**Background**

Operators of solar farms and large roof arrays lose output to dust and bird droppings. Hand washing is slow and puts people on wet, sloping glass. We need a tracked robot that drives over the modules by radio and cleans them, dry or with water from a trailing hose. The operators run the machines themselves and pay for their repairs, so wearing parts must be changed on site with hand tools.

**Goals**

- Clean a strip at least 1.05 m wide in one pass, at 40 m/min or more on level glass.
- Work in any heading on arrays tilted up to 15°, wet or dry.
- Cross steps of 60 mm and gaps of 100 mm between modules.
- Stop by itself at the array's edge.
- Work for 1.5 hours at full load between charges.
- Obey the radio at 150 m.
- Never run over its own hose.

**Constraints**

- 300 machines a year; a middle-priced professional product.
- At most 55 kg ready to work, for two people to lift.
- Packed for transport: at most 1.45 m wide, 1.05 m long and 0.40 m high.
- 24 V system with 500 W of motor power in all.
- Water at up to 10 bar, from a hose of 8 mm bore and 12 mm outside. The hanging hose pulls down with up to 30 N.
- Outdoors in full sun, dust and spray, up to 40 °C; protection IP68.
- No metal may touch the glass.
- An emergency stop on the machine must cut every drive. Panel controls are the 22 mm type of IEC 60947-5-1.
- The maker has sheet-metal, machining, welding and assembly shops. Regular suppliers do castings, forgings, mouldings, extrusions, rubber, springs, coatings, wiring and electronics.

---

**What the glass asks for**

I size the drives at the mass limit: 55 kg plus 3 kg of hose, or 569 N. The hard cases are turning on dry glass while climbing, stopping downhill on wet glass, and a step met at speed.

**Layout: one roller ahead of a short crawler**

1. *One full-width roller in front.* A row of disc brushes needs several geared spindles and leaves unswept corners between discs. A second roller at the rear adds about 12.7 kg to an estimated 46.9 kg, and makes the machine about 1.32 m long. Both break the limits. The roller is 1,200 mm long, which leaves 75 mm of steering error each side of a 1.05 m strip.

2. *A body 650 mm wide over its track plates.* Two 84 mm rubber track belts run 540 mm apart on axles 390 mm apart. The closed aluminium tub between them holds the drives, electronics and batteries.

3. *A floating head.* A rigid head would jam on a step, and a powered lift adds an actuator to repair. The head hinges on two 12 mm pins and rides up by itself, from -10° to +15°. Its weight gives about 16 N m at the pivot. Two depth screws, 42 mm from it, carry 16 / (2 × 0.042) = 190 N each and set how deep the bristles reach. With the head level, acetal skids on the end plates meet a step before anything else rigid does. With the head right down the lip clears only 29 mm, 31 mm too little for a 60 mm step. Two 6 mm acetal nose skids therefore reach 71 mm ahead of the strip holder, and their ramps start 65 mm above the glass even then. The spray bar's end screws hold them, and steel sleeves take the clamp. The ramps lean at 29° there, so at a friction of 0.3 push and lift are about equal, and raising the head takes 16 / (0.33 - 0.02) = 52 N at first. At the foot of the lower skids' ramps, 32° steep by then, lift is 16 / (0.18 - 0.02) = 100 N and push about 113 N.

**Driving and turning**

4. *Torque.* Turning at a grip of 1.0 needs 569 × 0.39 / 4 = 55 N m, or 103 N at each track. Climbing 15° adds 74 N. At a 70 mm pitch radius that is 12.4 N m. Each gearmotor gives 12 N m continuously and 24 N m for short turns. A straight climb needs 5.2 N m.

5. *Speed.* 3,000 rpm through 28:1 gives 107 rpm. A 44-tooth wheel of 10 mm pitch moves 0.44 m a turn, so 47 m/min.

6. *Shaft support.* A wheel on the gearbox's own output would hang 93 mm out. At peak, 24 / 0.07 = 343 N of belt pull would put 32 N m on a 14 mm shaft. Instead a separate 420 stainless shaft runs in a 6004 bearing on each side of the wheel, and a keyed sleeve passes on the torque.

7. *Track frame.* Two 8 mm 6061 plates stand 94 mm apart and hold four acetal road rollers a side. The rear idler slides 24 mm in slots. Of this, 19 mm goes toward slack and frees 38 mm of belt, while the 5 mm guide rib needs 2π × 5 = 31 mm to pass over the wheels. A track therefore changes without dismantling the wheels.

**Stopping before the edge**

8. Two radar sensors look down 136 mm ahead of the front axle, and two more 120 mm behind the idlers. The control board limits downhill speed to 0.35 m/s. In an edge stop downhill with the hose ahead, I estimate that the machine pitches over above 0.55 m/s on dry glass. A limit of 0.5 m/s would come close to that; 0.35 m/s has (0.35 / 0.55)² = 40% of that energy. At 15° and a grip of 0.5, braking is 9.81 × (0.5 cos 15° - sin 15°) = 2.2 m/s². That takes 28 mm, plus 18 mm for an assumed 0.05 s reaction. Spring-applied brakes hold the tracks without power.

**Brush and water**

9. *Brush drive.* The 200 W gearmotor gives 6 N m at 300 rpm, or 80 N at the bristle tips. In line with the roller it would make the head about 1,430 mm wide, only 20 mm inside the limit. It lies behind the hood instead and drives through a 15 mm toothed belt at 1:1.

10. *Water.* Twelve 120° nozzles stand 100 mm apart in an extruded bar. With the head right down their tips are about 31.6 mm above the glass, and each fan is still 109 mm wide.

11. *Hose.* A fixed outlet would drag the hose under a track in a turn. A swivelling boom carries it 630 mm out. The 30 N load gives 19 N m at the swivel, which a 250 mm backing plate spreads under the roof.

**Power and heat**

12. Two 29 Ah packs give 58 / (25 + 1.4) = 2.2 h at rated current. They lift out through a hatch held by two thumb screws. The stop button drops the contactor that feeds all three drivers. The drivers lie on the tub's shaded floor, which carries their heat away.

**How the pieces are made at 300 a year**

- Tub, cover, hatch, hood and brackets: laser-cut 5052 sheet, bent or rolled. Welded seams close the tub and cover.
- Track plates, head arms, lugs and end plates: laser-cut 6061. Bores, threads, chamfers and the faces that set a fit are then machined.
- Shafts, axles, hubs and bearing housings: turned; their shoulders locate bearings and wheels.
- Wheel halves: 2,400 a year justify a mould. Glass-filled PA6 with a cored rim and 0.6° of draft on the teeth; steel sleeves take the screws' clamp.
- Head beam and spray bar: 6063 extrusions, with the screw bosses and water gallery in the section.
- Battery cradle: galvanised steel, because weight at the tail helps against pitching.
- Gaskets: die-cut foam and gasket paper.

**Bought parts**

Tracks, gearmotors, bearings, seals, pulleys and belt, bristle segments, strip brush, nozzles, valve, hose fittings, packs, drivers, contactor, switches, sensors, receiver, plugs, hinges, handles and stainless fasteners.

**Leads and hoses**

The brush and sensor leads cross to the head in loops and unplug at the front panel. An 8 mm water tube runs from the swivel down the nose to the valve, then over the hood to the spray bar.

**Assembly and service**

1. Weld and coat the tub, cover and hood.
2. Fit panel parts, head arms, housings and gearmotors.
3. Build each inner plate with its rollers and bolt it on. Add shaft, wheels, track and outer plate, then tension.
4. Fit drivers, tray, cradle and wiring.
5. Screw the cover onto its gasket; load the packs and add the hatch.
6. Build the head, set it on its saddle pins, pin it and plug it in.

To change bristles, two screws free the idle-end bearing. It draws out with its stub, the core swings down and the segments slide off.

**Check against the brief**

- Cleaned width: met, 1,200 mm against 1,050 mm.
- Speed: met by calculation, 47 m/min on the level against 40; slower downhill by design.
- 15° tilt: to be tested. With the hose swung ahead I estimate that it tips onto its skids at about 21°.
- Edge stop: to be tested, 46 mm downhill and 102 mm at full speed on the level, against 120 mm at the worse end. The speed at which it pitches over downhill on dry glass, with the hose ahead, is an estimate and has to be tested too.
- 60 mm step: missed by calculation uphill on wet glass, otherwise to be tested. With the head level, the skids' ramps meet the step and the lip clears 75 mm. With the head right down, the nose skids' ramps start at 65 mm and meet it first. The slopes have still to be tried: riding up takes up to 113 N, and uphill on wet glass the tracks have about 569 × 0.22 - 0.5 × 100 = 75 N to spare. The brush can take all of that, and even with it stopped the machine sticks from a standstill. The skids need flatter ramps, or the head a spring that bears part of its weight; the tracks' own climb has to be worked out too.
- 100 mm gap: to be tested. The edge sensors stop it there first. The board then lets it back onto the glass, where its count starts afresh, and lets it creep across forward at 0.1 m/s, halting after 115 mm without glass; with 7 mm of braking that leaves 14 mm of the front sensors' 136 mm. The operator must meet the gap within 20° of square, where it measures 100 / cos 20° = 106 mm. Still to be tested are how sharply the radar sees an edge and the tracks' reach, which I expect to be about 150 mm at most; gaps over 100 mm need a bridge.
- Running time: by calculation the charge lasts 2.2 h against 1.5 h, but full load for that long in the sun isn't shown (see 40 °C).
- Radio at 150 m: to be tested; the receiver is rated for 200 m.
- Hose pull of 30 N, and hose kept clear of the tracks: to be tested. Missed when driving toward the hose: the boom ends only 410 - 392 = 18 mm ahead of the strip holder, so slack gets under the head. A reel that takes it in isn't in the model yet.
- Mass: met by estimate, 25.4 chassis + 7.9 packs + 12.7 head + 0.9 boom = 46.9 kg against 55 kg.
- Size: met, 1,307 × 989 × 320 mm with the boom turned sideways, within 1,450 × 1,050 × 400 mm.
- 24 V and 500 W: met, 150 + 150 + 200 W.
- 10 bar water: to be tested. The coupling fits the 8 × 12 mm hose.
- IP68: to be tested. The long foam gaskets are the doubtful point. Depth and time must be asked of the buyer, and the brush motor, stop button, main switch and alarm, so far only "sealed", ordered to suit.
- 40 °C in sun: to be tested. Packs and drives share one closed tub, and the board reduces the drives' power above 55 °C inside. A heat balance at full load must show whether the tub needs more cooling surface.
- No metal on the glass: met on the flat, where only tracks and bristles touch it. At a step of up to 60 mm across the whole head, the nose skids strike before the strip holder and the end plates. Missed where a module's raised corner comes between the skids with the head set low, since the strip holder can strike it; there the operator must raise the head first. This stays open until the strip holder gets a plastic guard in front.
- Emergency stop: met, it cuts all three drives.
- Panel controls: met, the stop button and main switch are the 22 mm type, in 22.5 mm holes.
- Hand-tool repairs: met for bristles and tracks; strip brush, skids and road rollers also unscrew. Drive bearings need a puller, still to be tried on site.
- Price level: not costed; it needs suppliers' prices and the buyer's target.

design.py (build123d, millimetres) builds the pieces and their assembly, and ends with product, the parts list, where each made piece names the folder of its shop programs. Its other words: bodies: what moves as one, the first standing still; joins: how the copies of a body hold; joints: a tree, each at 0 in the pose drawn; stops: copies that meet at the end of a range; couples: gears, screws, belts and cables; rolls: how it runs on the floor; cables: drawn only; order: each copy with the way it comes from, and how far; show: about six seconds of the product at work; along: threaded on before the wire is fixed; yearly: how many are made in a year; spec: the ratings, loads, sizes and flows of such a product; drives: what moves each axis; tools: tool points with their payload; tolerances: datums, sizes and fits that matter, by piece. Part 1 of 4:

FILE: design.py
"""Tracked solar panel cleaning robot. x forward, y to the left, z off the glass; the front axle lies at x = 0."""
import math

from build123d import *


SIDES = (-1, 1)  # right, left
THREAD_PITCH = {3: 0.5, 4: 0.7, 5: 0.8, 6: 1, 8: 1.25, 10: 1.5, 12: 1.75}
CLEARANCE = {3: 3.4, 4: 4.5, 5: 5.5, 6: 6.6, 8: 9}
COUNTERSINK = {4: 9, 5: 11.2, 6: 13.5}
CLINCH_HOLE, RIM_STANDOFF_D, BOARD_STANDOFF_D = {4: 5.4, 5: 6.4, 6: 8.7}, 7.1, 4.2
G18, G18_PITCH, G18_DRILL = 9.73, 0.907, 8.8  # G1/8 pipe thread
G14, G14_PITCH, G14_DRILL = 13.16, 1.337, 11.8  # G1/4 pipe thread
EDGE = 0.5  # lead-in chamfer of turned pieces
EDGE_BREAK = 0.3  # cut edges that a hand meets are broken by this, in the tumbler or, on pieces too large for it, with a chamfer mill
K5, N7, IN_ACETAL = 0.01, -0.02, -0.15  # on the diameter: a bearing ring that turns under its load is pressed, in acetal so hard that it holds to 75 C
G6, H7 = -0.01, 0.01  # and the ring that stands still slides
CLINCH_BITE = 0.06  # the knurl of clinch fasteners

# Tracks: T10 toothed belts on 44-tooth wheels
AXLE_Z, WHEELBASE, TRACK_Y, TRACK_W = 80, 390, 270, 84
BELT_PITCH, BELT_TOOTH_H, WHEEL_TEETH, WHEEL_R = 10, 2.5, 44, 69.1
TREAD_H, TREAD_ROWS, TREAD_GAP = 3.5, 7, 2.5
GUIDE_W, GUIDE_H = 10, 5  # the belt's guide rib
WHEEL_W, WHEEL_WEB, WHEEL_WALL, WHEEL_RIBS = 35, 4, 3, 8
WHEEL_RIM_R, WHEEL_DISH_R, WHEEL_FLOOR_R = 64, 57, 48
WHEEL_BLEND, WHEEL_FLOOR_BLEND = WHEEL_WALL / 2, WHEEL_WEB / 2  # the moulding's inside corners
WHEEL_PILOT, WHEEL_BOLT_R, WHEEL_BOLTS, WHEEL_BOLT_START = 40, 32, 4, 22.5  # 11 teeth from screw to screw, so the teeth of two halves always line up
HUB_FLANGE_D, HUB_FLANGE_T = 78, 12
LIMITER_D, LIMITER_HOLE = 9, 8.9  # steel sleeves in the wheel's web take its screws' clamp and torque
ROLLER_D, ROLLER_W, ROLLER_GROOVE_D, ROLLER_PITCH = 45, 60, 35, 62  # road rollers
ROLLER_X = [-WHEELBASE / 2 + ROLLER_PITCH * k for k in (1.5, 0.5, -0.5, -1.5)]
ROLLER_Z = AXLE_Z - WHEEL_R + BELT_TOOTH_H + ROLLER_D / 2

# Track frames
FRAME_SPAN, INNER_T, OUTER_T = 94, 8, 8
INNER_Y, OUTER_Y = TRACK_Y - FRAME_SPAN / 2 - INNER_T, TRACK_Y + FRAME_SPAN / 2  # the inboard face of each plate
PLATE_REAR, PLATE_LOW = -415, 24
INNER_FRONT, INNER_TOP, OUTER_FRONT, OUTER_TOP, OUTER_BEVEL = 38, 136, 28, 112, 1
WINDOW_Z, WINDOW_H = 68, 36
OUTER_WINDOWS = [(-99, 60), (-201, 96), (-303, 60)]  # middle, length
INNER_WINDOWS = [(-80, 68), (-195, 84), (-273, 52)]
TENSION_TRAVEL, TENSION_SLOT, TENSION_WEB = 24, 12.3, 14  # 19 of the travel slackens the track, whose guide rib then passes over the wheels
SPACER_Z, SPACER_W, SPACER_H = 99, 20, 12
AXLE_SEAT_D, AXLE_SEAT_DEPTH = 10.05, 5.5  # the roller axles dowel the two plates together
STANDOFF_D, STANDOFFS = 22, [(x, z) for x in (-133, -320) for z in (58, 102)]
CAP_BOLT_R, CAP_PILOT, PILOT_PLAY, ACCESS_D = 15, 16, 0.05, 10

# Tub and cover
TUB_Y, TUB_T, TUB_R, TUB_LOW, TUB_TOP, TUB_FRONT, TUB_REAR = 180, 2.5, 4, 35, 115, 54, -428
RIM_T, RIM_Y, RIM_OPEN_Y, RIM_LAND, RIM_SCREW_Y = 3, 203, 173, 16, 195
RIM_EARS, RIM_EAR = [(TUB_REAR - 9, 130 * k) for k in (-1, 0, 1)], (18, 24)
RIM_SCREWS = [*[(30 - 86 * k, s * RIM_SCREW_Y) for s in SIDES for k in range(6)], *RIM_EARS]  # in front, the cover's nose is the beam that presses the gasket
RIM_GASKET_T, RIM_GAP, COVER_RIM_T = 6, 4, 3  # closed-cell foam, squeezed by a third onto the rim's standoffs, which takes up the welded rims' warp
COVER_FOOT = TUB_TOP + RIM_T + RIM_GAP + COVER_RIM_T
COVER_T, COVER_TOP, COVER_FRONT, COVER_REAR, COVER_Y = 2, 200, -38, -426, 136
NOSE_ANGLE, FLANK_ANGLE, SEAM = 40, 60, 0.2
PANEL_HOLE = 22.5  # for 22 mm control devices, IEC 60947-5-1
ALARM_X, AERIAL_X, FLANK_DOWN, AERIAL_HOLE = -200, -340, 42, 12.5  # on the left flank
HATCH_FRONT, HATCH_REAR, HATCH_Y, HATCH_TOP, HATCH_LOW = -272, -425, 128, 224, 201
HATCH_SEAM, HATCH_SEAM_W, ENGRAVED = [(HATCH_FRONT - 5, 62), (HATCH_REAR + 24, 62), (HATCH_REAR + 6, 90)], 0.5, 0.3  # on either side of its top
COAMING_FRONT, COAMING_REAR, COAMING_Y, COAMING_H, COAMING_T, COAMING_R = -280, -420, 123, 18, 2, 6
OPENING_X, OPENING_L, OPENING_W, HATCH_PAD_T = -350, 128, 236, 6
HINGE_Y, HINGE_L, HINGE_R, HINGE_LEAF, HINGE_HOLE, HINGE_PITCH = 88, 50, 4, 14, 8, 32
HINGE_X, HINGE_Z = HATCH_FRONT + HINGE_R, COVER_TOP + HINGE_R
HINGE_SCREW_Y = [s * HINGE_Y + k * HINGE_PITCH / 2 for s in SIDES for k in SIDES]
LOCK_Y, LOCK_Z, LOCK_TURNS, LOCK_THREAD, LOCK_RELIEF = 80, 211, 18, 8, (3.8, -1.5, 0)
LOCK_SEAT, LOCK_COLLAR, LOCK_CONE, LOCK_NECK, LOCK_HEAD, LOCK_L = 8, 12, 3, 7.5, 20, 12.5  # the cone draws the hatch 2 down onto its pad

# Travel drive, from the inside of the tub's wall outward; rows are (diameter, where it ends)
WALL_Y, GEARBOX_BOLT_R, GEARBOX_PILOT, GEARBOX_FLANGE_T, GEARBOX_THREAD, PAPER_T = TUB_Y - TUB_T, 35, 40, 13, 11, 0.5
ARM_T, HOUSING_PILOT, HOUSING_BOSS, HOUSING_SQUARE, O_RING_GAP = 10, 50, 56, 64, 2  # the arm is faced to its thickness, which sets the O-ring's squeeze
HOUSING_START = 0.3  # the spigot ends within the tub's wall, so that the gearbox presses its gasket on the wall
HOUSING_FLANGE, HOUSING_FLANGE_T, HOUSING_SEAT, HOUSING_L = TUB_T + ARM_T, 8, 53.5, 75.5
HOUSING_OUTSIDE = [(HOUSING_PILOT, TUB_T + O_RING_GAP), (HOUSING_BOSS, HOUSING_FLANGE), (84, HOUSING_FLANGE + HOUSING_FLANGE_T), (HOUSING_BOSS, INNER_Y - WALL_Y - 0.7), (HOUSING_PILOT, HOUSING_L)]
HOUSING_INSIDE = [(GEARBOX_PILOT, 5), (36, HOUSING_SEAT), (42 + H7, HOUSING_L)]  # the seat takes the fixed 6004 bearing and the seal
HOUSING_GROOVE = (44.5, HOUSING_SEAT + 12, HOUSING_SEAT + 13.85)  # for a DIN 472 42 circlip
SLEEVE_Y, SLEEVE_D, SLEEVE_L, SLEEVE_SCREW = 181, 26, 49, 39
SHAFT_Y, SHAFT_COLLAR, SHAFT_HUB, SHAFT_CLIP, SHAFT_BEARING, SHAFT_L = 210, 33, 45, 83, 86, 98
SHAFT_OUTSIDE = [(13.97, 20), (20 + K5, SHAFT_COLLAR), (25, SHAFT_HUB), (21.97, SHAFT_BEARING), (20 + K5, SHAFT_L)]
SHAFT_GROOVES = [(21, SHAFT_CLIP, SHAFT_CLIP + 1.3)]  # for a DIN 471 22 circlip
SHAFT_KEYS = [(5, 18, 10, 4), (6, 28, 63, 7.5)]  # DIN 6885 width, length, middle, floor from the axis
SHAFT_THREAD = 14  # M8 in its end: a screw draws the outer bearing on, so that no force goes through the inner one
HUB_START = SHAFT_Y + SHAFT_HUB - TRACK_Y
HUB_OUTSIDE = [(WHEEL_PILOT, -HUB_FLANGE_T / 2), (HUB_FLANGE_D, HUB_FLANGE_T / 2), (WHEEL_PILOT, 12), (34, HUB_START + SHAFT_CLIP - SHAFT_HUB)]  # a puller reaches behind the bearing
HUB_BORE, HUB_KEYWAY, KEYWAY_14 = 22, 13.8, 9.3
CAP_Y = SHAFT_Y + SHAFT_BEARING
CAP_FACE = OUTER_Y - CAP_Y
CAP_OUTSIDE, CAP_INSIDE = [(50, CAP_FACE), (CAP_PILOT - PILOT_PLAY, CAP_FACE + 6)], [(42 + H7, 12.8), (37, 14), (10, CAP_FACE + 6)]  # its 6004 bearing floats
IDLER_HALF, IDLER_SEAT, IDLER_END, IDLER_THREAD = 20, 11, 68, 12.5
IDLER_OUTSIDE = [*HUB_OUTSIDE[:2], (WHEEL_PILOT, IDLER_HALF)]
IDLER_RELIEF = 0.4  # one seat is this much deeper, so that the axle's nuts clamp the inner rings on its collar and not through the balls
IDLER_INSIDE = [(32 + N7, -IDLER_SEAT), (28, IDLER_SEAT - IDLER_RELIEF), (32 + N7, IDLER_HALF)]  # for two 6002 bearings
IDLER_AXLE = [(12, 0.5 - FRAME_SPAN / 2), (15 + G6, -IDLER_SEAT), (19, IDLER_SEAT), (15 + G6, FRAME_SPAN / 2 - 0.5), (12, IDLER_END)]
IDLER_SPACER = (15.1, 20, FRAME_SPAN / 2 - IDLER_HALF)  # bore, outside, length
TENSION_Y = (INNER_Y + INNER_T / 2, OUTER_Y + OUTER_T / 2)
ROLLER_SEAT = ROLLER_W / 2 - 8
ROLLER_INSIDE = [(26 + IN_ACETAL, -ROLLER_SEAT), (22, ROLLER_SEAT), (26 + IN_ACETAL, ROLLER_W / 2)]  # for two 6000 bearings
ROLLER_GROOVES = [(ROLLER_GROOVE_D, -HUB_FLANGE_T / 2, HUB_FLANGE_T / 2)]
ROLLER_START, ROLLER_THREAD = 1 - FRAME_SPAN / 2 - INNER_T, 15
ROLLER_AXLE = [(10 + G6, -ROLLER_SEAT), (13, ROLLER_SEAT), (10 + G6, FRAME_SPAN / 2 + 5)]
ROLLER_PLAY = 0.2  # each axle's screw draws collar, bearing and spacer up to the inner plate
ROLLER_SPACER = (10.1, 14, (FRAME_SPAN - ROLLER_W) / 2 - ROLLER_PLAY)

# Head mount: the head's weight lays the shoulders of its two knobs against the depth screws, and it rides up freely over what it meets
PIVOT_X, PIVOT_Z, PIVOT_D, HEAD_DOWN, HEAD_UP = 124, 79, 12, -10, 15
PIVOT, PIN_L, PIN_GRIP = (PIVOT_X, PIVOT_Z), 32, 26.5
KNOB_R, KNOB_ANGLE, KNOB_D, KNOB_SHOULDER, KNOB_THREAD, KNOB_PLAY = 42, 138, 10, 16, 13, 0.3
DEPTH_ANGLE, DEPTH_SEAT, DEPTH_L, DEPTH_TURNS = KNOB_ANGLE + HEAD_DOWN / 2, 21, 30, 9.5  # M5, square to the slot's radius; a turn sets the roller 3 deeper
NOSE_R, SADDLE_D, SADDLE_PLAY, SADDLE_ANGLES, MOUTH_R = 16, 6, 0.2, (105, 5), 23.5  # two pins rest on each arm's round nose and line the pivot's bores up
ARM_OUTLINE = [(76, PIVOT_Z - NOSE_R), (66, 42), (-76, 42), (-76, 113), (58, 113), (58, 130)]
ARM_BOLTS, TETHER_HOLES, TETHER_D = [(-62, 58), (-62, 98)], [(71, 118), (68, 96)], 10  # bolts
LUG_T, LUG_PLAY, LUG_CHAMFER, LUG_TAIL, LUG_SCREW, FOOT_T, FOOT_W, FOOT_H, FOOT_SCREW = 12, 1, 3, 13, 20, 10, 60, 40, 11
LUG_Y = TUB_Y - LUG_PLAY - LUG_T / 2

# Brush head
BRUSH_X, BRUSH_Z, BRUSH_D, BRUSH_L, SEGMENTS = 282, 75, 150, 1200, 12
HEAD_Y, END_T, END_BAND_T = 608, 8, 4
END_Y = HEAD_Y + END_T
BEAM_X, BEAM_Z, BEAM_W, BEAM_H, BEAM_WALL, BEAM_BOSS, BEAM_TOP_BOSS = 182, 73, 40, 24, 2, 11, 9.5  # closed extrusion with three bosses for threads
BEAM_TOP, BEAM_REAR, FOOT_Z = BEAM_Z + BEAM_H / 2, BEAM_X - BEAM_W / 2, BEAM_Z + (FOOT_H - BEAM_H) / 2
LUG_HEEL, SADDLE_R = BEAM_REAR - FOOT_T - PIVOT_X, NOSE_R + SADDLE_PLAY + SADDLE_D / 2
BEAM_SCREWS, BEAM_THREAD = [(BEAM_X + k * (BEAM_W - BEAM_BOSS) / 2, BEAM_Z) for k in SIDES], 14
BEAM_DOWEL, DOWEL_D, DOWEL_HOLE, DOWEL_DEPTH = (BEAM_X, BEAM_Z + 7), 4, 4.05, 10
HOOD_R, HOOD_Z, HOOD_T, HOOD_TAIL, HOOD_CAP_T, HOOD_CAP_LOW, HOOD_CAP_CUT = 79, 114, 1, 168, 6, 90, 56
HOOD_LEAN = 8  # the arc ends this early in front and runs on straight, which leaves a flat for the lip's die
BAR_REAR, BAR_FRONT, BAR_LOW, BAR_TOP, GALLERY_X, GALLERY_Z, GALLERY_D = 362, 390, 86, 110, 374, 96, 8.5
LIP_SCREW_X, LIP_THREAD, LIP_SCREW_Y = 382, 8.5, [228 * (k - 2.5) for k in range(6)]
STRIP_SCREW_Z, STRIP_SCREW_Y = 94, [186 * (k - 3) for k in range(7)]
STRIP_SLOT = 7.5  # the middle screw places the strip holder; the others stand in slots that their heads cover
NOZZLE_Y, INLET_Y, INLET_HOLE, GALLERY_THREAD = [100 * (k - 5.5) for k in range(12)], 20, 17, 11  # the fans still meet with the head right down
BAR_END_SCREWS = [(385, 105), (385, 91), (367, 105)]
BAND_SCREWS, CAP_SCREW = [(234, 156), (268, 158), (320, 140)], (342, 100)
LEDGE = [(133, 159), (330, 121), (391, 111)]
BAND = [(345, 118.5), (333, 151), (275, 170), (222, 167), (215, 143.2)]
END_UNDERSIDE = [(391, 82), (378, 70), (296, 35.5), (265, 34), (156, 60)]  # a ramp at each end
SKID = [(380, 67.5), (297, 32.5), (265, 31), (170, 53.5), (170, 60), (206, 60), (266, 47), (293, 48), (372, 81.5)]  # 3 proud of it, and 3 above the glass with the head right down
SKID_T, SKID_SCREWS = 6, [(360, 69), (325, 54), (235, 47)]
NOSE_SKID = [(383, 62), (464, 127), (458, 135), (392, 113), (359, 113), (359, 97), (376, 87)]  # its ramp starts 65 above the glass with the head right down, and ends low enough to hand a step's edge on to the skid
NOSE_LIMITER_D, NOSE_LIMITER_HOLE = 6, 5.9  # steel sleeves take the clamp of the spray bar's end screws
DRIVE_END_REAR, IDLE_END_REAR = [(133, 82), LEDGE[0]], [(156, 92)]
BEARING_BOLTS, SHAFT_HOLE, STUB_HOLE = [(BRUSH_X + k * 26.5, BRUSH_Z) for k in SIDES], 24, 39
BEARING_BOSS, BEARING_FOOT_T, BEARING_H, INSERT_START, INSERT_L = 42, 6.5, 13, 2, 16.5  # flange unit KFL002, from the face that it is bolted to
MOTOR_CENTRES, MOTOR_ANGLE, MOTOR_BOLT_R, MOTOR_SLIDE = 120, 159, 26, 4
MOTOR_X, MOTOR_Z = BRUSH_X + MOTOR_CENTRES * math.cos(math.radians(MOTOR_ANGLE)), BRUSH_Z + MOTOR_CENTRES * math.sin(math.radians(MOTOR_ANGLE))
PULLEY_TEETH, PULLEY_PITCH, PULLEY_L, PULLEY_HUB_L, PULLEY_BELT, BELT_Y = 30, 5, 28, 8, 15, 645  # HTD 5M
CORE, CORE_T, PLUG, PLUG_L, PLUG_PIN = 30, 1.5, 26.8, 30, 16
RING_D, RING_T, RING_GAP = 50, 6, 4  # a foam ring at each end keeps the segments together and lets them grow
CORE_L = BRUSH_L + 2 * RING_GAP
STUB_ROOT, STUB_SHOULDER = [(36, 0), (38, 2.5)], END_Y + INSERT_START - CORE_L / 2
DRIVE_STUB = [*STUB_ROOT, (20, STUB_SHOULDER), (14.98, 31), (13.97, 59)]
IDLE_STUB = [*STUB_ROOT, (20, STUB_SHOULDER - 1.5), (14.98, 32)]  # its shoulder leaves room for the sawn lengths of beam and core
STUB_KEY = (5, 20, 46, 4)
GUARD_T, GUARD_Y, GUARD_REAR, GUARD_TOP, GUARD_LOW, GUARD_NOSE, GUARD_NOSE_R = 2, 666, 136, 155, 85, (283, 80), 42
GUARD_CORNER, POST, GUARD_PIN_D, GASKET_T, GASKET_GAP = 6, (232, 94), 4, 3, 2
GUARD_PINS = [(GUARD_NOSE[0], GUARD_NOSE[1] + k * (GUARD_NOSE_R - GUARD_T - GUARD_PIN_D / 2 - 0.4)) for k in SIDES]  # keep the cover from turning on its post
BOX_T, BOX_END, BOX_TOP, BOX_REAR, BOX_FRONT, BOX_SCREW_Y, BOX_CABLE_HOLE = 1.5, -455, 154, 134, 211, (-580, -485), 14
HANDLE_Y, HANDLE_Z, HANDLE_X, HANDLE_PITCH, HANDLE_FOOT = (-380, 190), 152, 198, 94, 25  # either side of the head's centre of mass
BRACKET_T, BRACKET_W = 3, 116
HOOD_SCREW_Y, BRACKET_SCREW_Y = (390, 570), [y + k * HANDLE_FOOT for y in HANDLE_Y for k in SIDES]
CLIP_Y, CLIP_REACH, CLIP_WALL, CLIP_T = (-120, 70), 14, 2.8, 2  # for the leads of the brush motor and the left sensor
SENSOR_T, SENSOR_W, SENSOR_OUT, SENSOR_DROP, SENSOR_SCREW, SENSOR_NOSE = 2, 56, 26, 17, 18, 26
REAR_SENSOR_X, REAR_SENSOR_Y, REAR_SENSOR_Z, SENSOR_ARM_T, SENSOR_ARM_W, SENSOR_ARM_BOLTS = -484, 260, 108, 3, 24, (-385, -403)  # behind each track
BEAM_REAR_HOLES = [*[s * y + k * half for y, half in ((LUG_Y, LUG_SCREW), (TRACK_Y, SENSOR_SCREW)) for s in SIDES for k in SIDES], *BOX_SCREW_Y]
BEAM_TOP_HOLES = [*HOOD_SCREW_Y, *CLIP_Y, *BRACKET_SCREW_Y]

# Hose swivel
SWIVEL_X, BLOCK_L, BLOCK_W, BLOCK_H, BLOCK_FOOT_W, BLOCK_FOOT_T = -220, 54, 52, 62, 80, 5
BLOCK_SCREWS = [(x, y) for x in (-19, 19) for y in (-33, 33)]
BLOCK_BORE, BLOCK_BUSH_D, BLOCK_BUSH_L, BLOCK_RECESS_D, BLOCK_RECESS, BLOCK_PORT_Z = 18, 20, 12, 28, 8, 33
CHANNEL_H, RAMP_ANGLE, WEEP_W, WEEP_H, BACKING_L, BACKING_W, BACKING_T = 9, 20, 4, 2, 62, 250, 4
BLOCK_Z = COVER_TOP + PAPER_T
SPINDLE_Z, SPINDLE_START, SPINDLE_HEAD_H, SPINDLE_FLAT, SPINDLE_BORE = BLOCK_Z + BLOCK_H + 1, -60, 30, 13.5, 7
SPINDLE_OUTSIDE = [(15.95, -43), (17.5, -14.5), (17.95, 0), (36, SPINDLE_HEAD_H)]
SPINDLE_PORT, SPINDLE_RINGS, SPINDLE_CLIP = BLOCK_PORT_Z - BLOCK_H - 1, (-40, -19), -57.2
SPINDLE_GROOVES = [(15.2, SPINDLE_CLIP, SPINDLE_CLIP + 1.1), *[(15.6, z - 1, z + 1) for z in SPINDLE_RINGS], (15, SPINDLE_PORT - 4, SPINDLE_PORT + 4)]
BOOM_D, BOOM_T, BOOM_L, BOOM_ROOT_Z, BOOM_RISE, BOOM_HEADING = 22, 1.5, 615, 13, 3, -101
BOOM_SLOT_AT, BOOM_SLOT_L, BOOM_SLOT_W, HOSE_D, HOSE_TIE_AT = 300, 90, 13, 12, 242  # slot and tie
BOOM_DRAIN_AT, BOOM_DRAIN_D = 12, 4  # what comes in at the slot runs out under the root
ELBOW_H, PIPE_L, COUPLING_L = 16, 100, 100

# Panels and what the tub holds
VALVE_Y, VALVE_Z, VALVE_DEPTH, VALVE_H, VALVE_PORT = 60, 84, 30, 44, 10
VALVE_SCREWS = [(VALVE_Y + k * 8, VALVE_Z) for k in SIDES]
POWER_SOCKET, SIGNAL_SOCKET, VALVE_GLAND = (0, 88), (-75, 100), (156, 100)
STOP_BUTTON, MAIN_SWITCH, VENT, REAR_GLANDS = (-142, 84), (146, 84), (0, 96), [(s * 45, 96) for s in SIDES]
FLOOR_Z, POST_H, POST_THREAD = TUB_LOW + TUB_T, 10, 7.5  # posts and studs are stud-welded, so the floor has no hole
TRAY_Z, TRAY_T, TRAY_X, TRAY_L, TRAY_W = FLOOR_Z + POST_H, 2, -200, 146, 316
TRAY_TOP = TRAY_Z + TRAY_T
TRAY_POSTS = [*[(x, y) for x in (-265, -135) for y in (-150, 150)], (-205, 0), (-135, 0)]
DRIVER_X, DRIVER_Y, DRIVER_EAR = -92, (-108, 0, 108), 46  # the drivers lie on heat paste on the floor, whose outside is shaded and wet
DRIVER_STUDS = [(DRIVER_X, y + k * DRIVER_EAR) for y in DRIVER_Y for k in SIDES]
RECEIVER, COMBINER, BUSBAR, CONTACTOR, FUSE, CONTROL_FUSE = (-259, -90), (-243, 5), (-165, 10), (-175, 108), (-245, 98), (-215, 108)
UNIT_EARS = {RECEIVER: 30, COMBINER: 35, BUSBAR: 40, CONTACTOR: 30, FUSE: 36, CONTROL_FUSE: 21}  # from each unit's middle to its screws
UNIT_SCREWS = [(x, y + k * half) for (x, y), half in UNIT_EARS.items() for k in SIDES]
BOARD_X, BOARD_Y, BOARD_L, BOARD_W, BOARD_T, BOARD_Z = -192, -93, 100, 104, 1.6, TRAY_Z + 10
BOARD_HOLES = [(x, y) for x in (-45, 45) for y in (-47, 47)]
BOARD_PLUGS = {"supply": (-33, 45), "stop": (-18, 45), "contactor": (-4, 45), "valve": (9, 45), "left brake": (22, 45), "right brake": (34, 45), "alarm": (43, 32),
               "left driver": (43, 14), "brush driver": (43, -7), "right driver": (43, -28), "front sensors": (22, -45), "rear right sensor": (2, -45), "rear left sensor": (-18, -45), "receiver": (-43, -25), "precharge": (-43, -11)}
PACK_X, PACK_L, PACK_W, PACK_Y, PACK_PAD_T, PACK_STEP = -346, 112, 116, 58.2, 4, 40
PACK_WELL, PACK_HANDLE_T, PACK_GROOVE_W = 26, 5, 8  # two layers of upright 18650 cells, 7 in series by 9, stand under the handle's well
CRADLE_T, CRADLE_H, CRADLE_PLAY, CRADLE_POSTS = 1.5, 45, 0.6, [(PACK_X + x, y) for x in (-40, 40) for y in (-90, 90)]
PACK_Z = TRAY_Z + CRADLE_T + PACK_PAD_T
PACK_H = HATCH_TOP - COVER_T - HATCH_PAD_T - 0.2 - PACK_Z

BASE = (Align.CENTER, Align.CENTER, Align.MIN)
TOP = (Align.CENTER, Align.CENTER, Align.MAX)


# Features that many pieces share

def polar(r, angle, centre=(0, 0)):
    return centre[0] + r * math.cos(math.radians(angle)), centre[1] + r * math.sin(math.radians(angle))


def circle_of(r, count, start=0, centre=(0, 0)):
    return [polar(r, start + 360 * k / count, centre) for k in range(count)]


def facing(point, way, x=None):
    """A place whose z axis points along way."""
    return Plane(point, x_dir=x, z_dir=way).location


def spot(place, *local):
    return tuple((place * Pos(*local)).position)


def contour(start, rows, inside=False):
    """(radius, z) along one side of a turned piece, with each outside corner chamfered."""
    way, points = -1 if inside else 1, []
    for k, (d, end) in enumerate(rows):
        steps = [way * (d - rows[j][0]) / 2 if 0 <= j < len(rows) else 9 for j in (k - 1, k + 1)]
        low, high = (EDGE if step > 1.2 else 0.2 if step > 0.4 else 0 for step in steps)
        points += [(d / 2 - way * low, start), (d / 2, start + low)] if low else [(d / 2, start)]
        points += [(d / 2, end - high), (d / 2 - way * high, end)] if high else [(d / 2, end)]
        start = end
    return points


def turned(start, outside, inside=None, grooves=()):
    """Revolves a stepped piece about z."""
    bore = contour(start, inside, True) if inside else [(0, start), (0, outside[-1][1])]
    with BuildSketch(Plane.XZ) as half:
        Polygon(*contour(start, outside), *bore[::-1], align=None)
        for d, z0, z1 in grooves:
            with Locations((d / 2, z0)):
                Rectangle(20, z1 - z0, align=Align.MIN, mode=Mode.SUBTRACT)
    revolve(half.sketch, Axis.Z)


def tapped(d, depth):
    """A blind tapped hole at each current location, drilled three pitches deeper."""
    CounterBoreHole(round(d - THREAD_PITCH[d], 1) / 2, d / 2, depth, depth + 3 * THREAD_PITCH[d])


def blind(d, depth):
    Cylinder(d / 2, depth, align=TOP, mode=Mode.SUBTRACT)


def key_seat(width, length, middle, floor):
    with BuildSketch(Plane.YZ.offset(floor)) as seat:
        with Locations((0, middle)):
            SlotOverall(length, width, rotation=90)
    extrude(seat.sketch, amount=10, mode=Mode.SUBTRACT)


def keyway(width, reach):
    Box(reach, width, 200, align=(Align.MIN, Align.CENTER, Align.CENTER), mode=Mode.SUBTRACT)


def leg(edge, width, length, t):
    """A flat of sheet that runs on from edge (x along the edge, y onward, the sheet above z = 0); gives its far edge."""
    with BuildSketch(edge) as flat:
        Rectangle(width, length, align=(Align.CENTER, Align.MIN))
    extrude(flat.sketch, amount=t, dir=edge.z_dir)
    return Plane(edge.location * Pos(0, length))


def bend(edge, width, angle, t, r):
    """A bend of inside radius r at edge, upward if angle is positive; gives the edge where it ends."""
    centre = t + r if angle > 0 else -r
    with BuildSketch(Plane(edge.origin, x_dir=edge.x_dir, z_dir=-edge.y_dir)) as section:
        Rectangle(width, t, align=(Align.CENTER, Align.MIN))
    revolve(section.sketch, Axis(edge.origin + edge.z_dir * centre, edge.x_dir * math.copysign(1, angle)), abs(angle))
    return Plane(edge.location * Pos(0, 0, centre) * Rot(angle, 0, 0) * Pos(0, 0, -centre))


def folded_lid(front, rear, half, top, low, angles, t):
    """A flat top with four walls folded down to low (angles: front, left, rear, right); the mitred seams are welded shut."""
    back = [2 * t * math.tan(math.radians(a / 2)) for a in angles]
    x0, x1, y = rear + back[2], front - back[0], half - back[1]
    leg(Plane(((x0 + x1) / 2, -y, top - t)), x1 - x0, 2 * y, t)
    edges = [((x1, 0), 2 * y), (((x0 + x1) / 2, y), x1 - x0), ((x0, 0), 2 * y), (((x0 + x1) / 2, -y), x1 - x0)]
    for k, (middle, width) in enumerate(edges):
        a = math.radians(angles[k])
        wall = bend(Plane(Pos(*middle, top - t) * Rot(0, 0, 90 * k - 90)), width, -angles[k], t, t)
        outline = []
        for way, other in ((1, angles[k - 1]), (-1, angles[(k + 1) % 4])):
            b = math.radians(other)
            mitre = [(way * (width / 2 + t * math.tan(b / 2) + h / math.tan(b) - SEAM), (h - t + t * math.cos(a)) / math.sin(a)) for h in (2 * t, top - t - low)]
            outline += [(way * width / 2, 0), *mitre][::way]
        with BuildSketch(wall) as flat:
            Polygon(*outline, align=None)
        extrude(flat.sketch, amount=t, dir=wall.z_dir)


def rim_outline(screw_hole):
    with BuildSketch() as frame:
        with Locations(((TUB_FRONT + TUB_REAR) / 2, 0)):
            RectangleRounded(TUB_FRONT - TUB_REAR, 2 * RIM_Y, 6)
            RectangleRounded(TUB_FRONT - TUB_REAR - 2 * RIM_LAND, 2 * RIM_OPEN_Y, 8, mode=Mode.SUBTRACT)
        with Locations(*[(TUB_REAR, y) for _, y in RIM_EARS]):
            Rectangle(*RIM_EAR, align=(Align.MAX, Align.CENTER))
        fillet(frame.vertices().filter_by(lambda v: v.X < TUB_REAR + 1 and abs(v.Y) < RIM_OPEN_Y), 6)
        with Locations(*RIM_SCREWS):
            Circle(screw_hole / 2, mode=Mode.SUBTRACT)
    return frame.sketch


def panel_outline(holes):
    """An end wall of the tub, seen from the front; holes are (place, diameter)."""
    with BuildSketch() as wall:
        with Locations((0, (TUB_LOW + TUB_TOP) / 2)):
            Rectangle(2 * TUB_Y, TUB_TOP - TUB_LOW)
        fillet(wall.vertices().group_by(Axis.Y)[0], TUB_R + TUB_T)
        for place, d in holes:
            with Locations(place):
                Circle(d / 2, mode=Mode.SUBTRACT)
    return wall.sketch


# Chassis

def make_tub():
    length, flat = TUB_FRONT - TUB_REAR - 2 * TUB_T, TUB_Y - TUB_T - TUB_R
    middle = (TUB_FRONT + TUB_REAR) / 2
    with BuildPart() as tub:
        leg(Plane((middle, -flat, TUB_LOW)), length, 2 * flat, TUB_T)
        for side in SIDES:
            wall = bend(Plane((middle, side * flat, TUB_LOW), x_dir=(side, 0, 0), z_dir=(0, 0, 1)), length, 90, TUB_T, TUB_R)
            leg(wall, length, TUB_TOP - TUB_LOW - TUB_T - TUB_R, TUB_T)
        with BuildSketch(Plane.XZ):
            with Locations((0, AXLE_Z)):
                Circle(HOUSING_PILOT / 2 + 0.15)
            with Locations(*circle_of(GEARBOX_BOLT_R, 4, 45, (0, AXLE_Z))):
                Circle(CLEARANCE[5] / 2)
            with Locations(*ARM_BOLTS):
                Circle(CLEARANCE[6] / 2)
            with Locations(*STANDOFFS):
                Circle(CLEARANCE[8] / 2)
        extrude(amount=TUB_Y, both=True, mode=Mode.SUBTRACT)
    return tub.part


def make_front_panel():
    with BuildPart() as panel:
        extrude(panel_outline([(POWER_SOCKET, PANEL_HOLE), (SIGNAL_SOCKET, 12.5), (VALVE_GLAND, 12.5), *[(p, CLEARANCE[4]) for p in VALVE_SCREWS]]), amount=TUB_T)
    return panel.part


def make_rear_panel():
    with BuildPart() as panel:
        extrude(panel_outline([(STOP_BUTTON, PANEL_HOLE), (MAIN_SWITCH, PANEL_HOLE), *[(p, 12.5) for p in (VENT, *REAR_GLANDS)]]), amount=TUB_T)
    return panel.part


def make_tub_rim():
    with BuildPart() as rim:
        extrude(rim_outline(RIM_STANDOFF_D), amount=RIM_T)
    return rim.part


def make_cover_gasket():
    with BuildPart() as gasket:
        extrude(rim_outline(RIM_STANDOFF_D), amount=RIM_GASKET_T)
    return gasket.part


def make_cover_rim():
    with BuildPart() as rim:
        extrude(rim_outline(CLEARANCE[5]), amount=COVER_RIM_T)
    return rim.part


def on_flank(x):
    """A place on the outside of the cover's left flank."""
    return Pos(x, COVER_Y, COVER_TOP) * Rot(-FLANK_ANGLE, 0, 0) * Pos(0, FLANK_DOWN)


def make_cover():
    with BuildPart() as cover:
        folded_lid(COVER_FRONT, COVER_REAR, COVER_Y, COVER_TOP, COVER_FOOT, (NOSE_ANGLE, FLANK_ANGLE, 90, FLANK_ANGLE), COVER_T)
        with BuildSketch(Plane.XY.offset(COVER_TOP)):
            with Locations((OPENING_X, 0)):
                RectangleRounded(OPENING_L, OPENING_W, 4)
            with Locations(*[(SWIVEL_X + x, y) for x, y in BLOCK_SCREWS]):
                Circle(CLEARANCE[5] / 2)
            with Locations(*[(HINGE_X + HINGE_HOLE, y) for y in HINGE_SCREW_Y]):
                Circle(CLINCH_HOLE[4] / 2)
        extrude(amount=-COVER_T, mode=Mode.SUBTRACT)
        for x, d in ((ALARM_X, PANEL_HOLE), (AERIAL_X, AERIAL_HOLE)):
            with Locations(on_flank(x)):
                blind(d, COVER_T + 1)
    return cover.part


def make_hatch_coaming():
    with BuildPart() as coaming:
        with BuildSketch():
            with Locations(((COAMING_FRONT + COAMING_REAR) / 2, 0)):
                RectangleRounded(COAMING_FRONT - COAMING_REAR, 2 * COAMING_Y, COAMING_R + COAMING_T / 2)
                RectangleRounded(COAMING_FRONT - COAMING_REAR - 2 * COAMING_T, 2 * (COAMING_Y - COAMING_T), COAMING_R - COAMING_T / 2, mode=Mode.SUBTRACT)
            with Locations((COAMING_FRONT, 0)):
                Rectangle(4 * COAMING_T, 2 * SEAM, mode=Mode.SUBTRACT)  # the welded seam
        extrude(amount=COAMING_H)
        with Locations(*[facing((COAMING_REAR, s * LOCK_Y, LOCK_Z - COVER_TOP), (-1, 0, 0)) for s in SIDES]):
            blind(CLINCH_HOLE[5], COAMING_T)
    return coaming.part


def make_hatch():
    with BuildPart() as hatch:
        folded_lid(HATCH_FRONT, HATCH_REAR, HATCH_Y, HATCH_TOP, HATCH_LOW, (90, 90, 90, 90), COVER_T)
        with Locations(*[facing((HATCH_FRONT, y, HINGE_Z + HINGE_HOLE), (1, 0, 0)) for y in HINGE_SCREW_Y]):
            blind(CLINCH_HOLE[4], COVER_T)
        with BuildSketch(Plane.YZ.offset(HATCH_REAR)):  # the thumb screws' cones draw it down, and their collars hold it
            with Locations(*[(s * LOCK_Y, LOCK_Z) for s in SIDES]):
                SlotOverall(LOCK_COLLAR + 3, LOCK_COLLAR + 0.4)
        extrude(amount=COVER_T, mode=Mode.SUBTRACT)
        with BuildSketch(Plane.XY.offset(HATCH_TOP)):
            Polygon(*[(x, y + k * HATCH_SEAM_W / 2) for k in SIDES for x, y in HATCH_SEAM[::k]], align=None)
            mirror(about=Plane.XZ)
        extrude(amount=-ENGRAVED, mode=Mode.SUBTRACT)
    return hatch.part


def thumb_screw_outline():
    """(radius, z) from the thread's tip to the head's face; the seat lies on z = 0."""
    collar, head = LOCK_COLLAR / 2, LOCK_HEAD / 2
    return [*shank(5, LOCK_THREAD)[1:], (2.5, 0), (LOCK_SEAT / 2, 0), (collar, LOCK_CONE), (collar, LOCK_NECK),
            (head - EDGE, LOCK_NECK), (head, LOCK_NECK + EDGE), (head, LOCK_L - EDGE), (head - EDGE, LOCK_L)]


def make_thumb_screw():  # its head is knurled
    with BuildPart() as screw:
        spun((0, -LOCK_THREAD), *thumb_screw_outline(), (0, LOCK_L))
        with BuildSketch(Plane.XY.offset(LOCK_RELIEF[1])):
            Circle(LOCK_SEAT / 2)
            Circle(LOCK_RELIEF[0] / 2, mode=Mode.SUBTRACT)
        extrude(amount=-LOCK_RELIEF[1], mode=Mode.SUBTRACT)
    return screw.part


def make_hatch_pad():  # seals on the coaming and keeps the packs in their cradle
    with BuildPart() as pad:
        with BuildSketch():
            RectangleRounded(COAMING_FRONT - COAMING_REAR + 2, 2 * COAMING_Y + 2, 5)
        extrude(amount=HATCH_PAD_T)
    return pad.part


def make_battery_cradle():  # drawn as it is folded, floor up
    half_l, half_w = PACK_L / 2 + CRADLE_T + CRADLE_PLAY, PACK_Y + PACK_W / 2 + CRADLE_T + CRADLE_PLAY
    with BuildPart() as cradle:
        folded_lid(half_l, -half_l, half_w, 0, -CRADLE_H, (90, 90, 90, 90), CRADLE_T)
        with Locations(*[(x - PACK_X, y) for x, y in CRADLE_POSTS]):
            Hole(CLEARANCE[4] / 2)
    return cradle.part


def make_battery_pad():
    with BuildPart() as pad:
        with BuildSketch():
            RectangleRounded(PACK_L - 4, 2 * PACK_Y + PACK_W - 4, 5)
            with Locations(*[(x - PACK_X, y) for x, y in CRADLE_POSTS]):
                Circle(6, mode=Mode.SUBTRACT)
        extrude(amount=PACK_PAD_T)
    return pad.part


def make_electronics_tray():
    with BuildPart() as tray:
        with BuildSketch():
            with Locations((TRAY_X, 0)):
                RectangleRounded(TRAY_L, TRAY_W, 6)
            with Locations((BOARD_X, BOARD_Y)):
                RectangleRounded(BOARD_L - 28, BOARD_W - 28, 8, mode=Mode.SUBTRACT)
                with Locations(*BOARD_HOLES):
                    Circle(BOARD_STANDOFF_D / 2, mode=Mode.SUBTRACT)  # for M3 clinch standoffs
            for centre, half in UNIT_EARS.items():  # air passes under the units
                if centre not in (RECEIVER, CONTROL_FUSE):
                    with Locations(centre):
                        RectangleRounded(half + 8, 2 * half - 20, 6, mode=Mode.SUBTRACT)
            with Locations(*TRAY_POSTS):
                Circle(CLEARANCE[4] / 2, mode=Mode.SUBTRACT)
            with Locations(*UNIT_SCREWS):
                Circle(CLINCH_HOLE[4] / 2, mode=Mode.SUBTRACT)
        extrude(amount=TRAY_T)
    return tray.part


def make_control_board():
    with BuildPart() as board:
        with BuildSketch():
            Rectangle(BOARD_L, BOARD_W)
            with Locations(*BOARD_HOLES):
                Circle(1.6, mode=Mode.SUBTRACT)
        extrude(amount=BOARD_T)
    return board.part


def on_depth_screw(along_it):
    """(x, z) on the depth screw's axis, from where it touches the knob's arc."""
    return polar(along_it, DEPTH_ANGLE - 90, polar(KNOB_R, DEPTH_ANGLE, PIVOT))


def make_head_arm():
    (seat_x, seat_z), slope = on_depth_screw(DEPTH_SEAT), math.tan(math.radians(DEPTH_ANGLE))
    crown, beak = ((seat_x + (z - seat_z) / slope, z) for z in (ARM_OUTLINE[-1][1], PIVOT_Z + MOUTH_R))
    throat = SADDLE_ANGLES[0] + HEAD_UP + 1
    with BuildPart() as arm:
        with BuildSketch() as side:
            with BuildLine():
                Polyline(polar(NOSE_R, -90, PIVOT), *ARM_OUTLINE, crown, beak, polar(MOUTH_R, 90, PIVOT))
                CenterArc(PIVOT, MOUTH_R, 90, throat - 90)
                SagittaArc(polar(NOSE_R, throat, PIVOT), polar(MOUTH_R, throat, PIVOT), (MOUTH_R - NOSE_R) / 2)
                CenterArc(PIVOT, NOSE_R, -90, throat + 90)
            make_face()
            fillet(side.vertices().filter_by(lambda v: math.dist((v.X, v.Y), PIVOT) > KNOB_R), 5)
            fillet(side.vertices().sort_by_distance(beak)[0], 2.5)
            with Locations((0, AXLE_Z)):
                Circle(HOUSING_BOSS / 2 + 0.3, mode=Mode.SUBTRACT)
            with Locations(*circle_of(GEARBOX_BOLT_R, 4, 45, (0, AXLE_Z))):
                Circle(CLEARANCE[5] / 2, mode=Mode.SUBTRACT)
            with Locations(*ARM_BOLTS):
                Circle(3, mode=Mode.SUBTRACT)
            with Locations(*TETHER_HOLES):
                Circle(TETHER_D / 2, mode=Mode.SUBTRACT)
            with Locations(PIVOT):
                Circle(PIVOT_D / 2, mode=Mode.SUBTRACT)
            play = math.degrees(KNOB_PLAY / KNOB_R)  # the knob's shoulder meets the slot's ends at HEAD_DOWN and HEAD_UP
            with BuildLine(mode=Mode.PRIVATE) as path:
                CenterArc(PIVOT, KNOB_R, KNOB_ANGLE + HEAD_DOWN + play, HEAD_UP - HEAD_DOWN - 2 * play)
            SlotArc(path.edge(), KNOB_D + 2 * KNOB_PLAY, mode=Mode.SUBTRACT)
        extrude(amount=ARM_T)
        with Locations(facing((seat_x, seat_z, ARM_T / 2), (*polar(1, DEPTH_ANGLE - 90), 0))):
            blind(5, DEPTH_SEAT)
    return arm.part


# Track units

def plate_outline(front, top, windows):
    """What the two plates of a track frame have in common."""
    with BuildSketch() as side:
        with Locations(((front + PLATE_REAR) / 2, (top + PLATE_LOW) / 2)):
            Rectangle(front - PLATE_REAR, top - PLATE_LOW)
        fillet(side.vertices().group_by(Axis.Y)[-1], 22)
        fillet(side.vertices().group_by(Axis.Y)[0], 32)
        for x, length in windows:
            with Locations((x, WINDOW_Z)):
                RectangleRounded(length, WINDOW_H, 11, mode=Mode.SUBTRACT)
        with Locations((PLATE_REAR + TENSION_WEB + (TENSION_TRAVEL + TENSION_SLOT) / 2, AXLE_Z)):
            SlotCenterToCenter(TENSION_TRAVEL, TENSION_SLOT, mode=Mode.SUBTRACT)
        with Locations(*[(x, SPACER_Z) for x in ROLLER_X]):
            Circle(CLEARANCE[6] / 2, mode=Mode.SUBTRACT)
    return side.sketch


def make_inner_plate():
    with BuildPart() as plate:
        with BuildSketch():
            add(plate_outline(INNER_FRONT, INNER_TOP, INNER_WINDOWS))
            with Locations((0, AXLE_Z)):
                Circle((HOUSING_PILOT + PILOT_PLAY) / 2, mode=Mode.SUBTRACT)  # the drive housing's spigot centres the frame on the shaft
                with PolarLocations(GEARBOX_BOLT_R, 4, 45):
                    Circle(ACCESS_D / 2, mode=Mode.SUBTRACT)  # for the key of the gearbox's screws
            with Locations(*[(x, ROLLER_Z) for x in ROLLER_X]):
                Circle(AXLE_SEAT_D / 2, mode=Mode.SUBTRACT)
            with Locations(*[(x, REAR_SENSOR_Z) for x in SENSOR_ARM_BOLTS]):
                Circle(3, mode=Mode.SUBTRACT)
            with Locations(*STANDOFFS):
                Circle(CLEARANCE[8] / 2, mode=Mode.SUBTRACT)
            with Locations((ROLLER_X[2], INNER_TOP - 17)):
                with GridLocations(ROLLER_PITCH, 0, 5, 1):
                    SlotOverall(48, 16, mode=Mode.SUBTRACT)
            with Locations((-WHEELBASE / 2, ROLLER_Z + 1)):
                with GridLocations(ROLLER_PITCH, 0, 3, 1):
                    SlotOverall(38, 10, mode=Mode.SUBTRACT)
        extrude(amount=INNER_T)
        with Locations(facing((PLATE_REAR, AXLE_Z, INNER_T / 2), (-1, 0, 0))):
            blind(CLEARANCE[4], TENSION_WEB + 3)
    return plate.part


def make_right_outer_plate():
    with BuildPart() as plate:
        extrude(plate_outline(OUTER_FRONT, OUTER_TOP, OUTER_WINDOWS), amount=OUTER_T)
        face = plate.faces().sort_by(Axis.Z)[-1]
        chamfer(face.outer_wire().edges() + [e for w in face.inner_wires() if w.length > 150 for e in w.edges()], OUTER_BEVEL)
        with Locations((0, AXLE_Z, OUTER_T)):
            Hole(CAP_PILOT / 2)
            with PolarLocations(CAP_BOLT_R, 4):
                CounterSinkHole(CLEARANCE[5] / 2, COUNTERSINK[5] / 2, counter_sink_angle=90)
        with Locations(*[facing((x, ROLLER_Z, 0), (0, 0, -1)) for x in ROLLER_X]):
            blind(AXLE_SEAT_D, AXLE_SEAT_DEPTH)
        with Locations(facing((PLATE_REAR, AXLE_Z, OUTER_T / 2), (-1, 0, 0))):
            blind(CLEARANCE[4], TENSION_WEB + 3)
    return plate.part


def make_left_outer_plate():
    with BuildPart() as plate:
        add(mirror(make_right_outer_plate(), Plane.XY, mode=Mode.PRIVATE))
    return plate.part


def make_plate_spacer():
    with BuildPart() as spacer:
        Box(SPACER_W, SPACER_H, FRAME_SPAN)
        with Locations(*[facing((0, 0, k * FRAME_SPAN / 2), (0, 0, k)) for k in SIDES]):
            tapped(6, 15)
    return spacer.part


def make_frame_standoff():
    with BuildPart() as standoff:
        turned(0, [(STANDOFF_D, INNER_Y - TUB_Y)])
        Hole(4)
    return standoff.part


def make_drive_housing():
    with BuildPart() as housing:
        turned(HOUSING_START, HOUSING_OUTSIDE, HOUSING_INSIDE)
        rod(*HOUSING_GROOVE, Mode.SUBTRACT)
        Box(HOUSING_SQUARE, HOUSING_SQUARE, HOUSING_L, align=BASE, mode=Mode.INTERSECT)
        with Locations(*circle_of(GEARBOX_BOLT_R, 4, 45)):
            Hole(CLEARANCE[5] / 2)
    return housing.part


def make_gearbox_gasket():
    with BuildPart() as gasket:
        with BuildSketch():
            RectangleRounded(62, 62, 4)
            Circle(GEARBOX_PILOT / 2 + 0.2, mode=Mode.SUBTRACT)
            with Locations(*circle_of(GEARBOX_BOLT_R, 4, 45)):
                Circle(CLEARANCE[5] / 2, mode=Mode.SUBTRACT)
        extrude(amount=PAPER_T)
    return gasket.part


def make_coupling_sleeve():
    with BuildPart() as sleeve:
        turned(0, [(SLEEVE_D, SLEEVE_L)], [(14, SLEEVE_L)])
        keyway(5, KEYWAY_14)
        with Locations(facing((-SLEEVE_D / 2, 0, SLEEVE_SCREW), (-1, 0, 0))):
            blind(5, SLEEVE_D / 2)
    return sleeve.part


def make_drive_shaft():
    with BuildPart() as shaft:
        turned(0, SHAFT_OUTSIDE, grooves=SHAFT_GROOVES)
        for key in SHAFT_KEYS:
            key_seat(*key)
        with Locations((0, 0, SHAFT_L)):
            tapped(8, SHAFT_THREAD)
    return shaft.part


def make_drive_hub():
    with BuildPart() as hub:
        turned(HUB_START, HUB_OUTSIDE, [(HUB_BORE, HUB_OUTSIDE[-1][1])])
        keyway(6, HUB_KEYWAY)
        with PolarLocations(WHEEL_BOLT_R, 2 * WHEEL_BOLTS, WHEEL_BOLT_START):
            Hole(3)
    return hub.part


def make_outer_housing():
    with BuildPart() as housing:
        turned(0, CAP_OUTSIDE, CAP_INSIDE)
        with PolarLocations(CAP_BOLT_R, 4):
            Hole(2.5)
    return housing.part

def make_idler_hub():
    with BuildPart() as hub:
        turned(-IDLER_HALF, IDLER_OUTSIDE, IDLER_INSIDE)
        with PolarLocations(WHEEL_BOLT_R, 2 * WHEEL_BOLTS, WHEEL_BOLT_START):
            Hole(3)
    return hub.part


def make_idler_axle():
    with BuildPart() as axle:
        turned(-IDLER_END, IDLER_AXLE)
        with Locations(*[facing((0, 0, y - TRACK_Y), (1, 0, 0)) for y in TENSION_Y]):
            Hole(2)
    return axle.part


def axle_spacer(bore, outside, length):
    turned(0, [(outside, length)], [(bore, length)])


def make_idler_spacer():  # the axle's nuts clamp plates, spacers and inner rings together
    with BuildPart() as spacer:
        axle_spacer(*IDLER_SPACER)
    return spacer.part


def wheel_teeth(less):
    """The T10 pulley profile, drawn in all round by less."""
    r = WHEEL_R - less
    with BuildSketch() as profile:
        Circle(r)
        with PolarLocations(r, WHEEL_TEETH):
            Polygon((0.4, 3.5 + less / 2), (-2.7, 2.05 + less / 2), (-2.7, -2.05 - less / 2), (0.4, -3.5 - less / 2), align=None, mode=Mode.SUBTRACT)
    return profile.face()


def make_wheel_half():
    draft = math.tan(math.radians(0.6))
    face = WHEEL_W - WHEEL_WALL
    with BuildPart() as wheel:
        loft([wheel_teeth(0), Pos(0, 0, WHEEL_W) * wheel_teeth(draft * WHEEL_W)], ruled=True)
        with BuildSketch(Plane.XZ) as hollows:  # the dish, and the channel that cores out the rim from behind
            Polygon((0, 0), (WHEEL_PILOT / 2 + 0.1, 0), (WHEEL_PILOT / 2 + 0.15, WHEEL_WEB), (WHEEL_FLOOR_R, WHEEL_WEB), (WHEEL_DISH_R, WHEEL_W), (0, WHEEL_W), align=None)
            Polygon((WHEEL_BOLT_R, 0), (WHEEL_BOLT_R, -1), (WHEEL_RIM_R, -1), (WHEEL_RIM_R, 0), (WHEEL_RIM_R - 0.6, face), (WHEEL_DISH_R + 2.2, face), (WHEEL_FLOOR_R + 2, 0), align=None)
            fillet(hollows.vertices().sort_by_distance((WHEEL_FLOOR_R, WHEEL_WEB))[0], WHEEL_FLOOR_BLEND)
            fillet(hollows.vertices().sort_by_distance((WHEEL_FLOOR_R + 2, 0))[0], WHEEL_BLEND + WHEEL_WALL)
            fillet(hollows.vertices().filter_by(lambda v: abs(v.Y - face) < 0.1), WHEEL_BLEND)
        revolve(axis=Axis.Z, mode=Mode.SUBTRACT)
        with BuildSketch(Plane.XY.offset(WHEEL_WEB)) as root:
            with PolarLocations(38, WHEEL_RIBS):
                Rectangle(23, 2.8)
        with BuildSketch(Plane.XY.offset(WHEEL_W - 8)) as tip:
            with PolarLocations(53, WHEEL_RIBS):
                Rectangle(6, 2)
        add([loft([low, high], mode=Mode.PRIVATE) for low, high in zip(root.sketch.faces(), tip.sketch.faces())])
        fillet(wheel.edges(Select.NEW), WHEEL_BLEND)
        with PolarLocations(WHEEL_BOLT_R, WHEEL_BOLTS, WHEEL_BOLT_START):
            Hole(LIMITER_HOLE / 2)
    return wheel.part


def make_road_roller():
    with BuildPart() as roller:
        turned(-ROLLER_W / 2, [(ROLLER_D, ROLLER_W / 2)], ROLLER_INSIDE, ROLLER_GROOVES)
    return roller.part


def make_roller_axle():
    with BuildPart() as axle:
        turned(ROLLER_START, ROLLER_AXLE)
        with Locations(facing((0, 0, ROLLER_START), (0, 0, -1))):
            tapped(6, ROLLER_THREAD)
    return axle.part


def make_roller_spacer():  # keeps the bearing in its acetal seat
    with BuildPart() as spacer:
        axle_spacer(*ROLLER_SPACER)
    return spacer.part


def make_sensor_arm():  # the left one, about the height of its screws; the right one is the same turned over
    t, start = SENSOR_ARM_T, SENSOR_ARM_BOLTS[0] + 10
    with BuildPart() as arm:
        edge = leg(Plane((start, INNER_Y - t, 0), x_dir=(0, 0, -1), z_dir=(0, 1, 0)), SENSOR_ARM_W, start - REAR_SENSOR_X - 2 * t, t)
        leg(bend(edge, SENSOR_ARM_W, 90, t, t), SENSOR_ARM_W, REAR_SENSOR_Y + SENSOR_W / 2 - INNER_Y - t, t)
        fillet(arm.edges().filter_by(Axis.Y).group_by(Axis.X)[-1] + arm.edges().filter_by(Axis.X).group_by(Axis.Y)[-1], 5)
        with Locations(*[facing((x, INNER_Y, 0), (0, 1, 0)) for x in SENSOR_ARM_BOLTS]):
            blind(CLEARANCE[6], t)
        with Locations(*[facing((REAR_SENSOR_X, REAR_SENSOR_Y + k * SENSOR_SCREW, 0), (-1, 0, 0)) for k in SIDES]):
            blind(CLINCH_HOLE[6], t)
    return arm.part


# Hose swivel

def block_bore():
    """(radius, z) down the block's bore: the upper bush's seat, a land for each O-ring, and the ring channel between them; a ramp leads onto each land."""
    wide, land = BLOCK_BUSH_D / 2, BLOCK_BORE / 2
    ramp = (wide - land) / math.tan(math.radians(RAMP_ANGLE))
    seat, high, low = BLOCK_H - BLOCK_BUSH_L + 0.5, BLOCK_PORT_Z + CHANNEL_H / 2, BLOCK_PORT_Z - CHANNEL_H / 2
    return [(wide + EDGE, BLOCK_H), (wide, BLOCK_H - EDGE), (wide, seat), (land, seat - ramp), (land, high + ramp), (wide, high), (wide, low), (land, low - ramp), (land, BLOCK_RECESS)]


def make_swivel_block():
    with BuildPart() as block:
        with BuildSketch():
            RectangleRounded(BLOCK_L, BLOCK_FOOT_W, 4)
        extrude(amount=BLOCK_FOOT_T)
        with BuildSketch():
            RectangleRounded(BLOCK_L, BLOCK_W, 4)
        extrude(amount=BLOCK_H)
        chamfer(block.faces().sort_by(Axis.Z)[-1].edges(), 1)
        with BuildSketch(Plane.XZ):
            Polygon((0, BLOCK_H), *block_bore(), (0, BLOCK_RECESS), align=None)
        revolve(axis=Axis.Z, mode=Mode.SUBTRACT)
        with Locations(facing((0, 0, 0), (0, 0, -1))):
            blind(BLOCK_RECESS_D, BLOCK_RECESS)
        Box(BLOCK_L, WEEP_W, WEEP_H, align=(Align.MAX, Align.CENTER, Align.MIN), mode=Mode.SUBTRACT)  # what passes the lower O-ring runs out behind
        with Locations(facing((BLOCK_L / 2, 0, BLOCK_PORT_Z), (1, 0, 0))):  # G1/8 outlet
            CounterBoreHole(G18_DRILL / 2, G18 / 2, 8, BLOCK_L / 2)
        with Locations(*BLOCK_SCREWS):
            Hole(CLEARANCE[5] / 2)
    return block.part


def make_block_gasket():
    with BuildPart() as gasket:
        with BuildSketch():
            RectangleRounded(BLOCK_L, BLOCK_FOOT_W, 4)
            with Locations(*BLOCK_SCREWS):
                Circle(CLEARANCE[5] / 2, mode=Mode.SUBTRACT)
        extrude(amount=PAPER_T)
    return gasket.part


def make_backing_plate():  # carries the boom's moment to the cover's flanks, and is welded tight all round
    with BuildPart() as plate:
        with BuildSketch():
            RectangleRounded(BACKING_L, BACKING_W, 8)
            with Locations(*BLOCK_SCREWS):
                Circle(CLINCH_HOLE[5] / 2, mode=Mode.SUBTRACT)
        extrude(amount=BACKING_T)
    return plate.part


def make_swivel_spindle():
    with BuildPart() as spindle:
        turned(SPINDLE_START, SPINDLE_OUTSIDE, grooves=SPINDLE_GROOVES)
        with Locations((0, 0, SPINDLE_HEAD_H)):  # G1/4 inlet, and the water's way down
            CounterBoreHole(G14_DRILL / 2, G14 / 2, 11, 15)
            blind(SPINDLE_BORE, SPINDLE_HEAD_H - SPINDLE_PORT + 3)
        with Locations(facing((0, 0, SPINDLE_PORT), (0, 1, 0))):
            Hole(2.5)
        with Locations((SPINDLE_FLAT, 0, 0)):  # the boom is welded to this flat
            Box(10, 40, SPINDLE_HEAD_H, align=(Align.MIN, Align.CENTER, Align.MIN), mode=Mode.SUBTRACT)
    return spindle.part


def make_boom():
    with BuildPart() as boom:
        with BuildSketch(Plane.YZ.offset(-5)):
            Circle(BOOM_D / 2)
            Circle(BOOM_D / 2 - BOOM_T, mode=Mode.SUBTRACT)
        extrude(amount=BOOM_L + 5)
        split(bisect_by=Plane((0, 0, 0), z_dir=(1, 0, -math.tan(math.radians(BOOM_RISE)))))
        with BuildSketch():  # the hose goes in here
            with Locations((BOOM_SLOT_AT, 0)):
                SlotOverall(BOOM_SLOT_L, BOOM_SLOT_W)
        extrude(amount=BOOM_D, mode=Mode.SUBTRACT)
        with Locations((BOOM_DRAIN_AT, 0, 0)):
            blind(BOOM_DRAIN_D, BOOM_D)
    return boom.part


# Brush head

def beam_section():
    """Outline and hollow of the beam (x, z), with a boss behind, above and in front."""
    w, h, boss = BEAM_W / 2, BEAM_H / 2, BEAM_BOSS / 2
    x, z, side, top = w - BEAM_WALL, h - BEAM_WALL, w - BEAM_BOSS, h - BEAM_TOP_BOSS
    outline = [(w - 1, -h), (w, 1 - h), (w, h - 1), (w - 1, h)]
    hollow = [(x, -z), (x, -boss), (side + 2, -boss), (side, 2 - boss), (side, boss - 2), (side + 2, boss), (x, boss), (x, z), (boss, z), (boss, top + 2), (boss - 2, top)]
    return [[(BEAM_X + k * u, BEAM_Z + v) for k in (1, -1) for u, v in half[::k]] for half in (outline, hollow)]
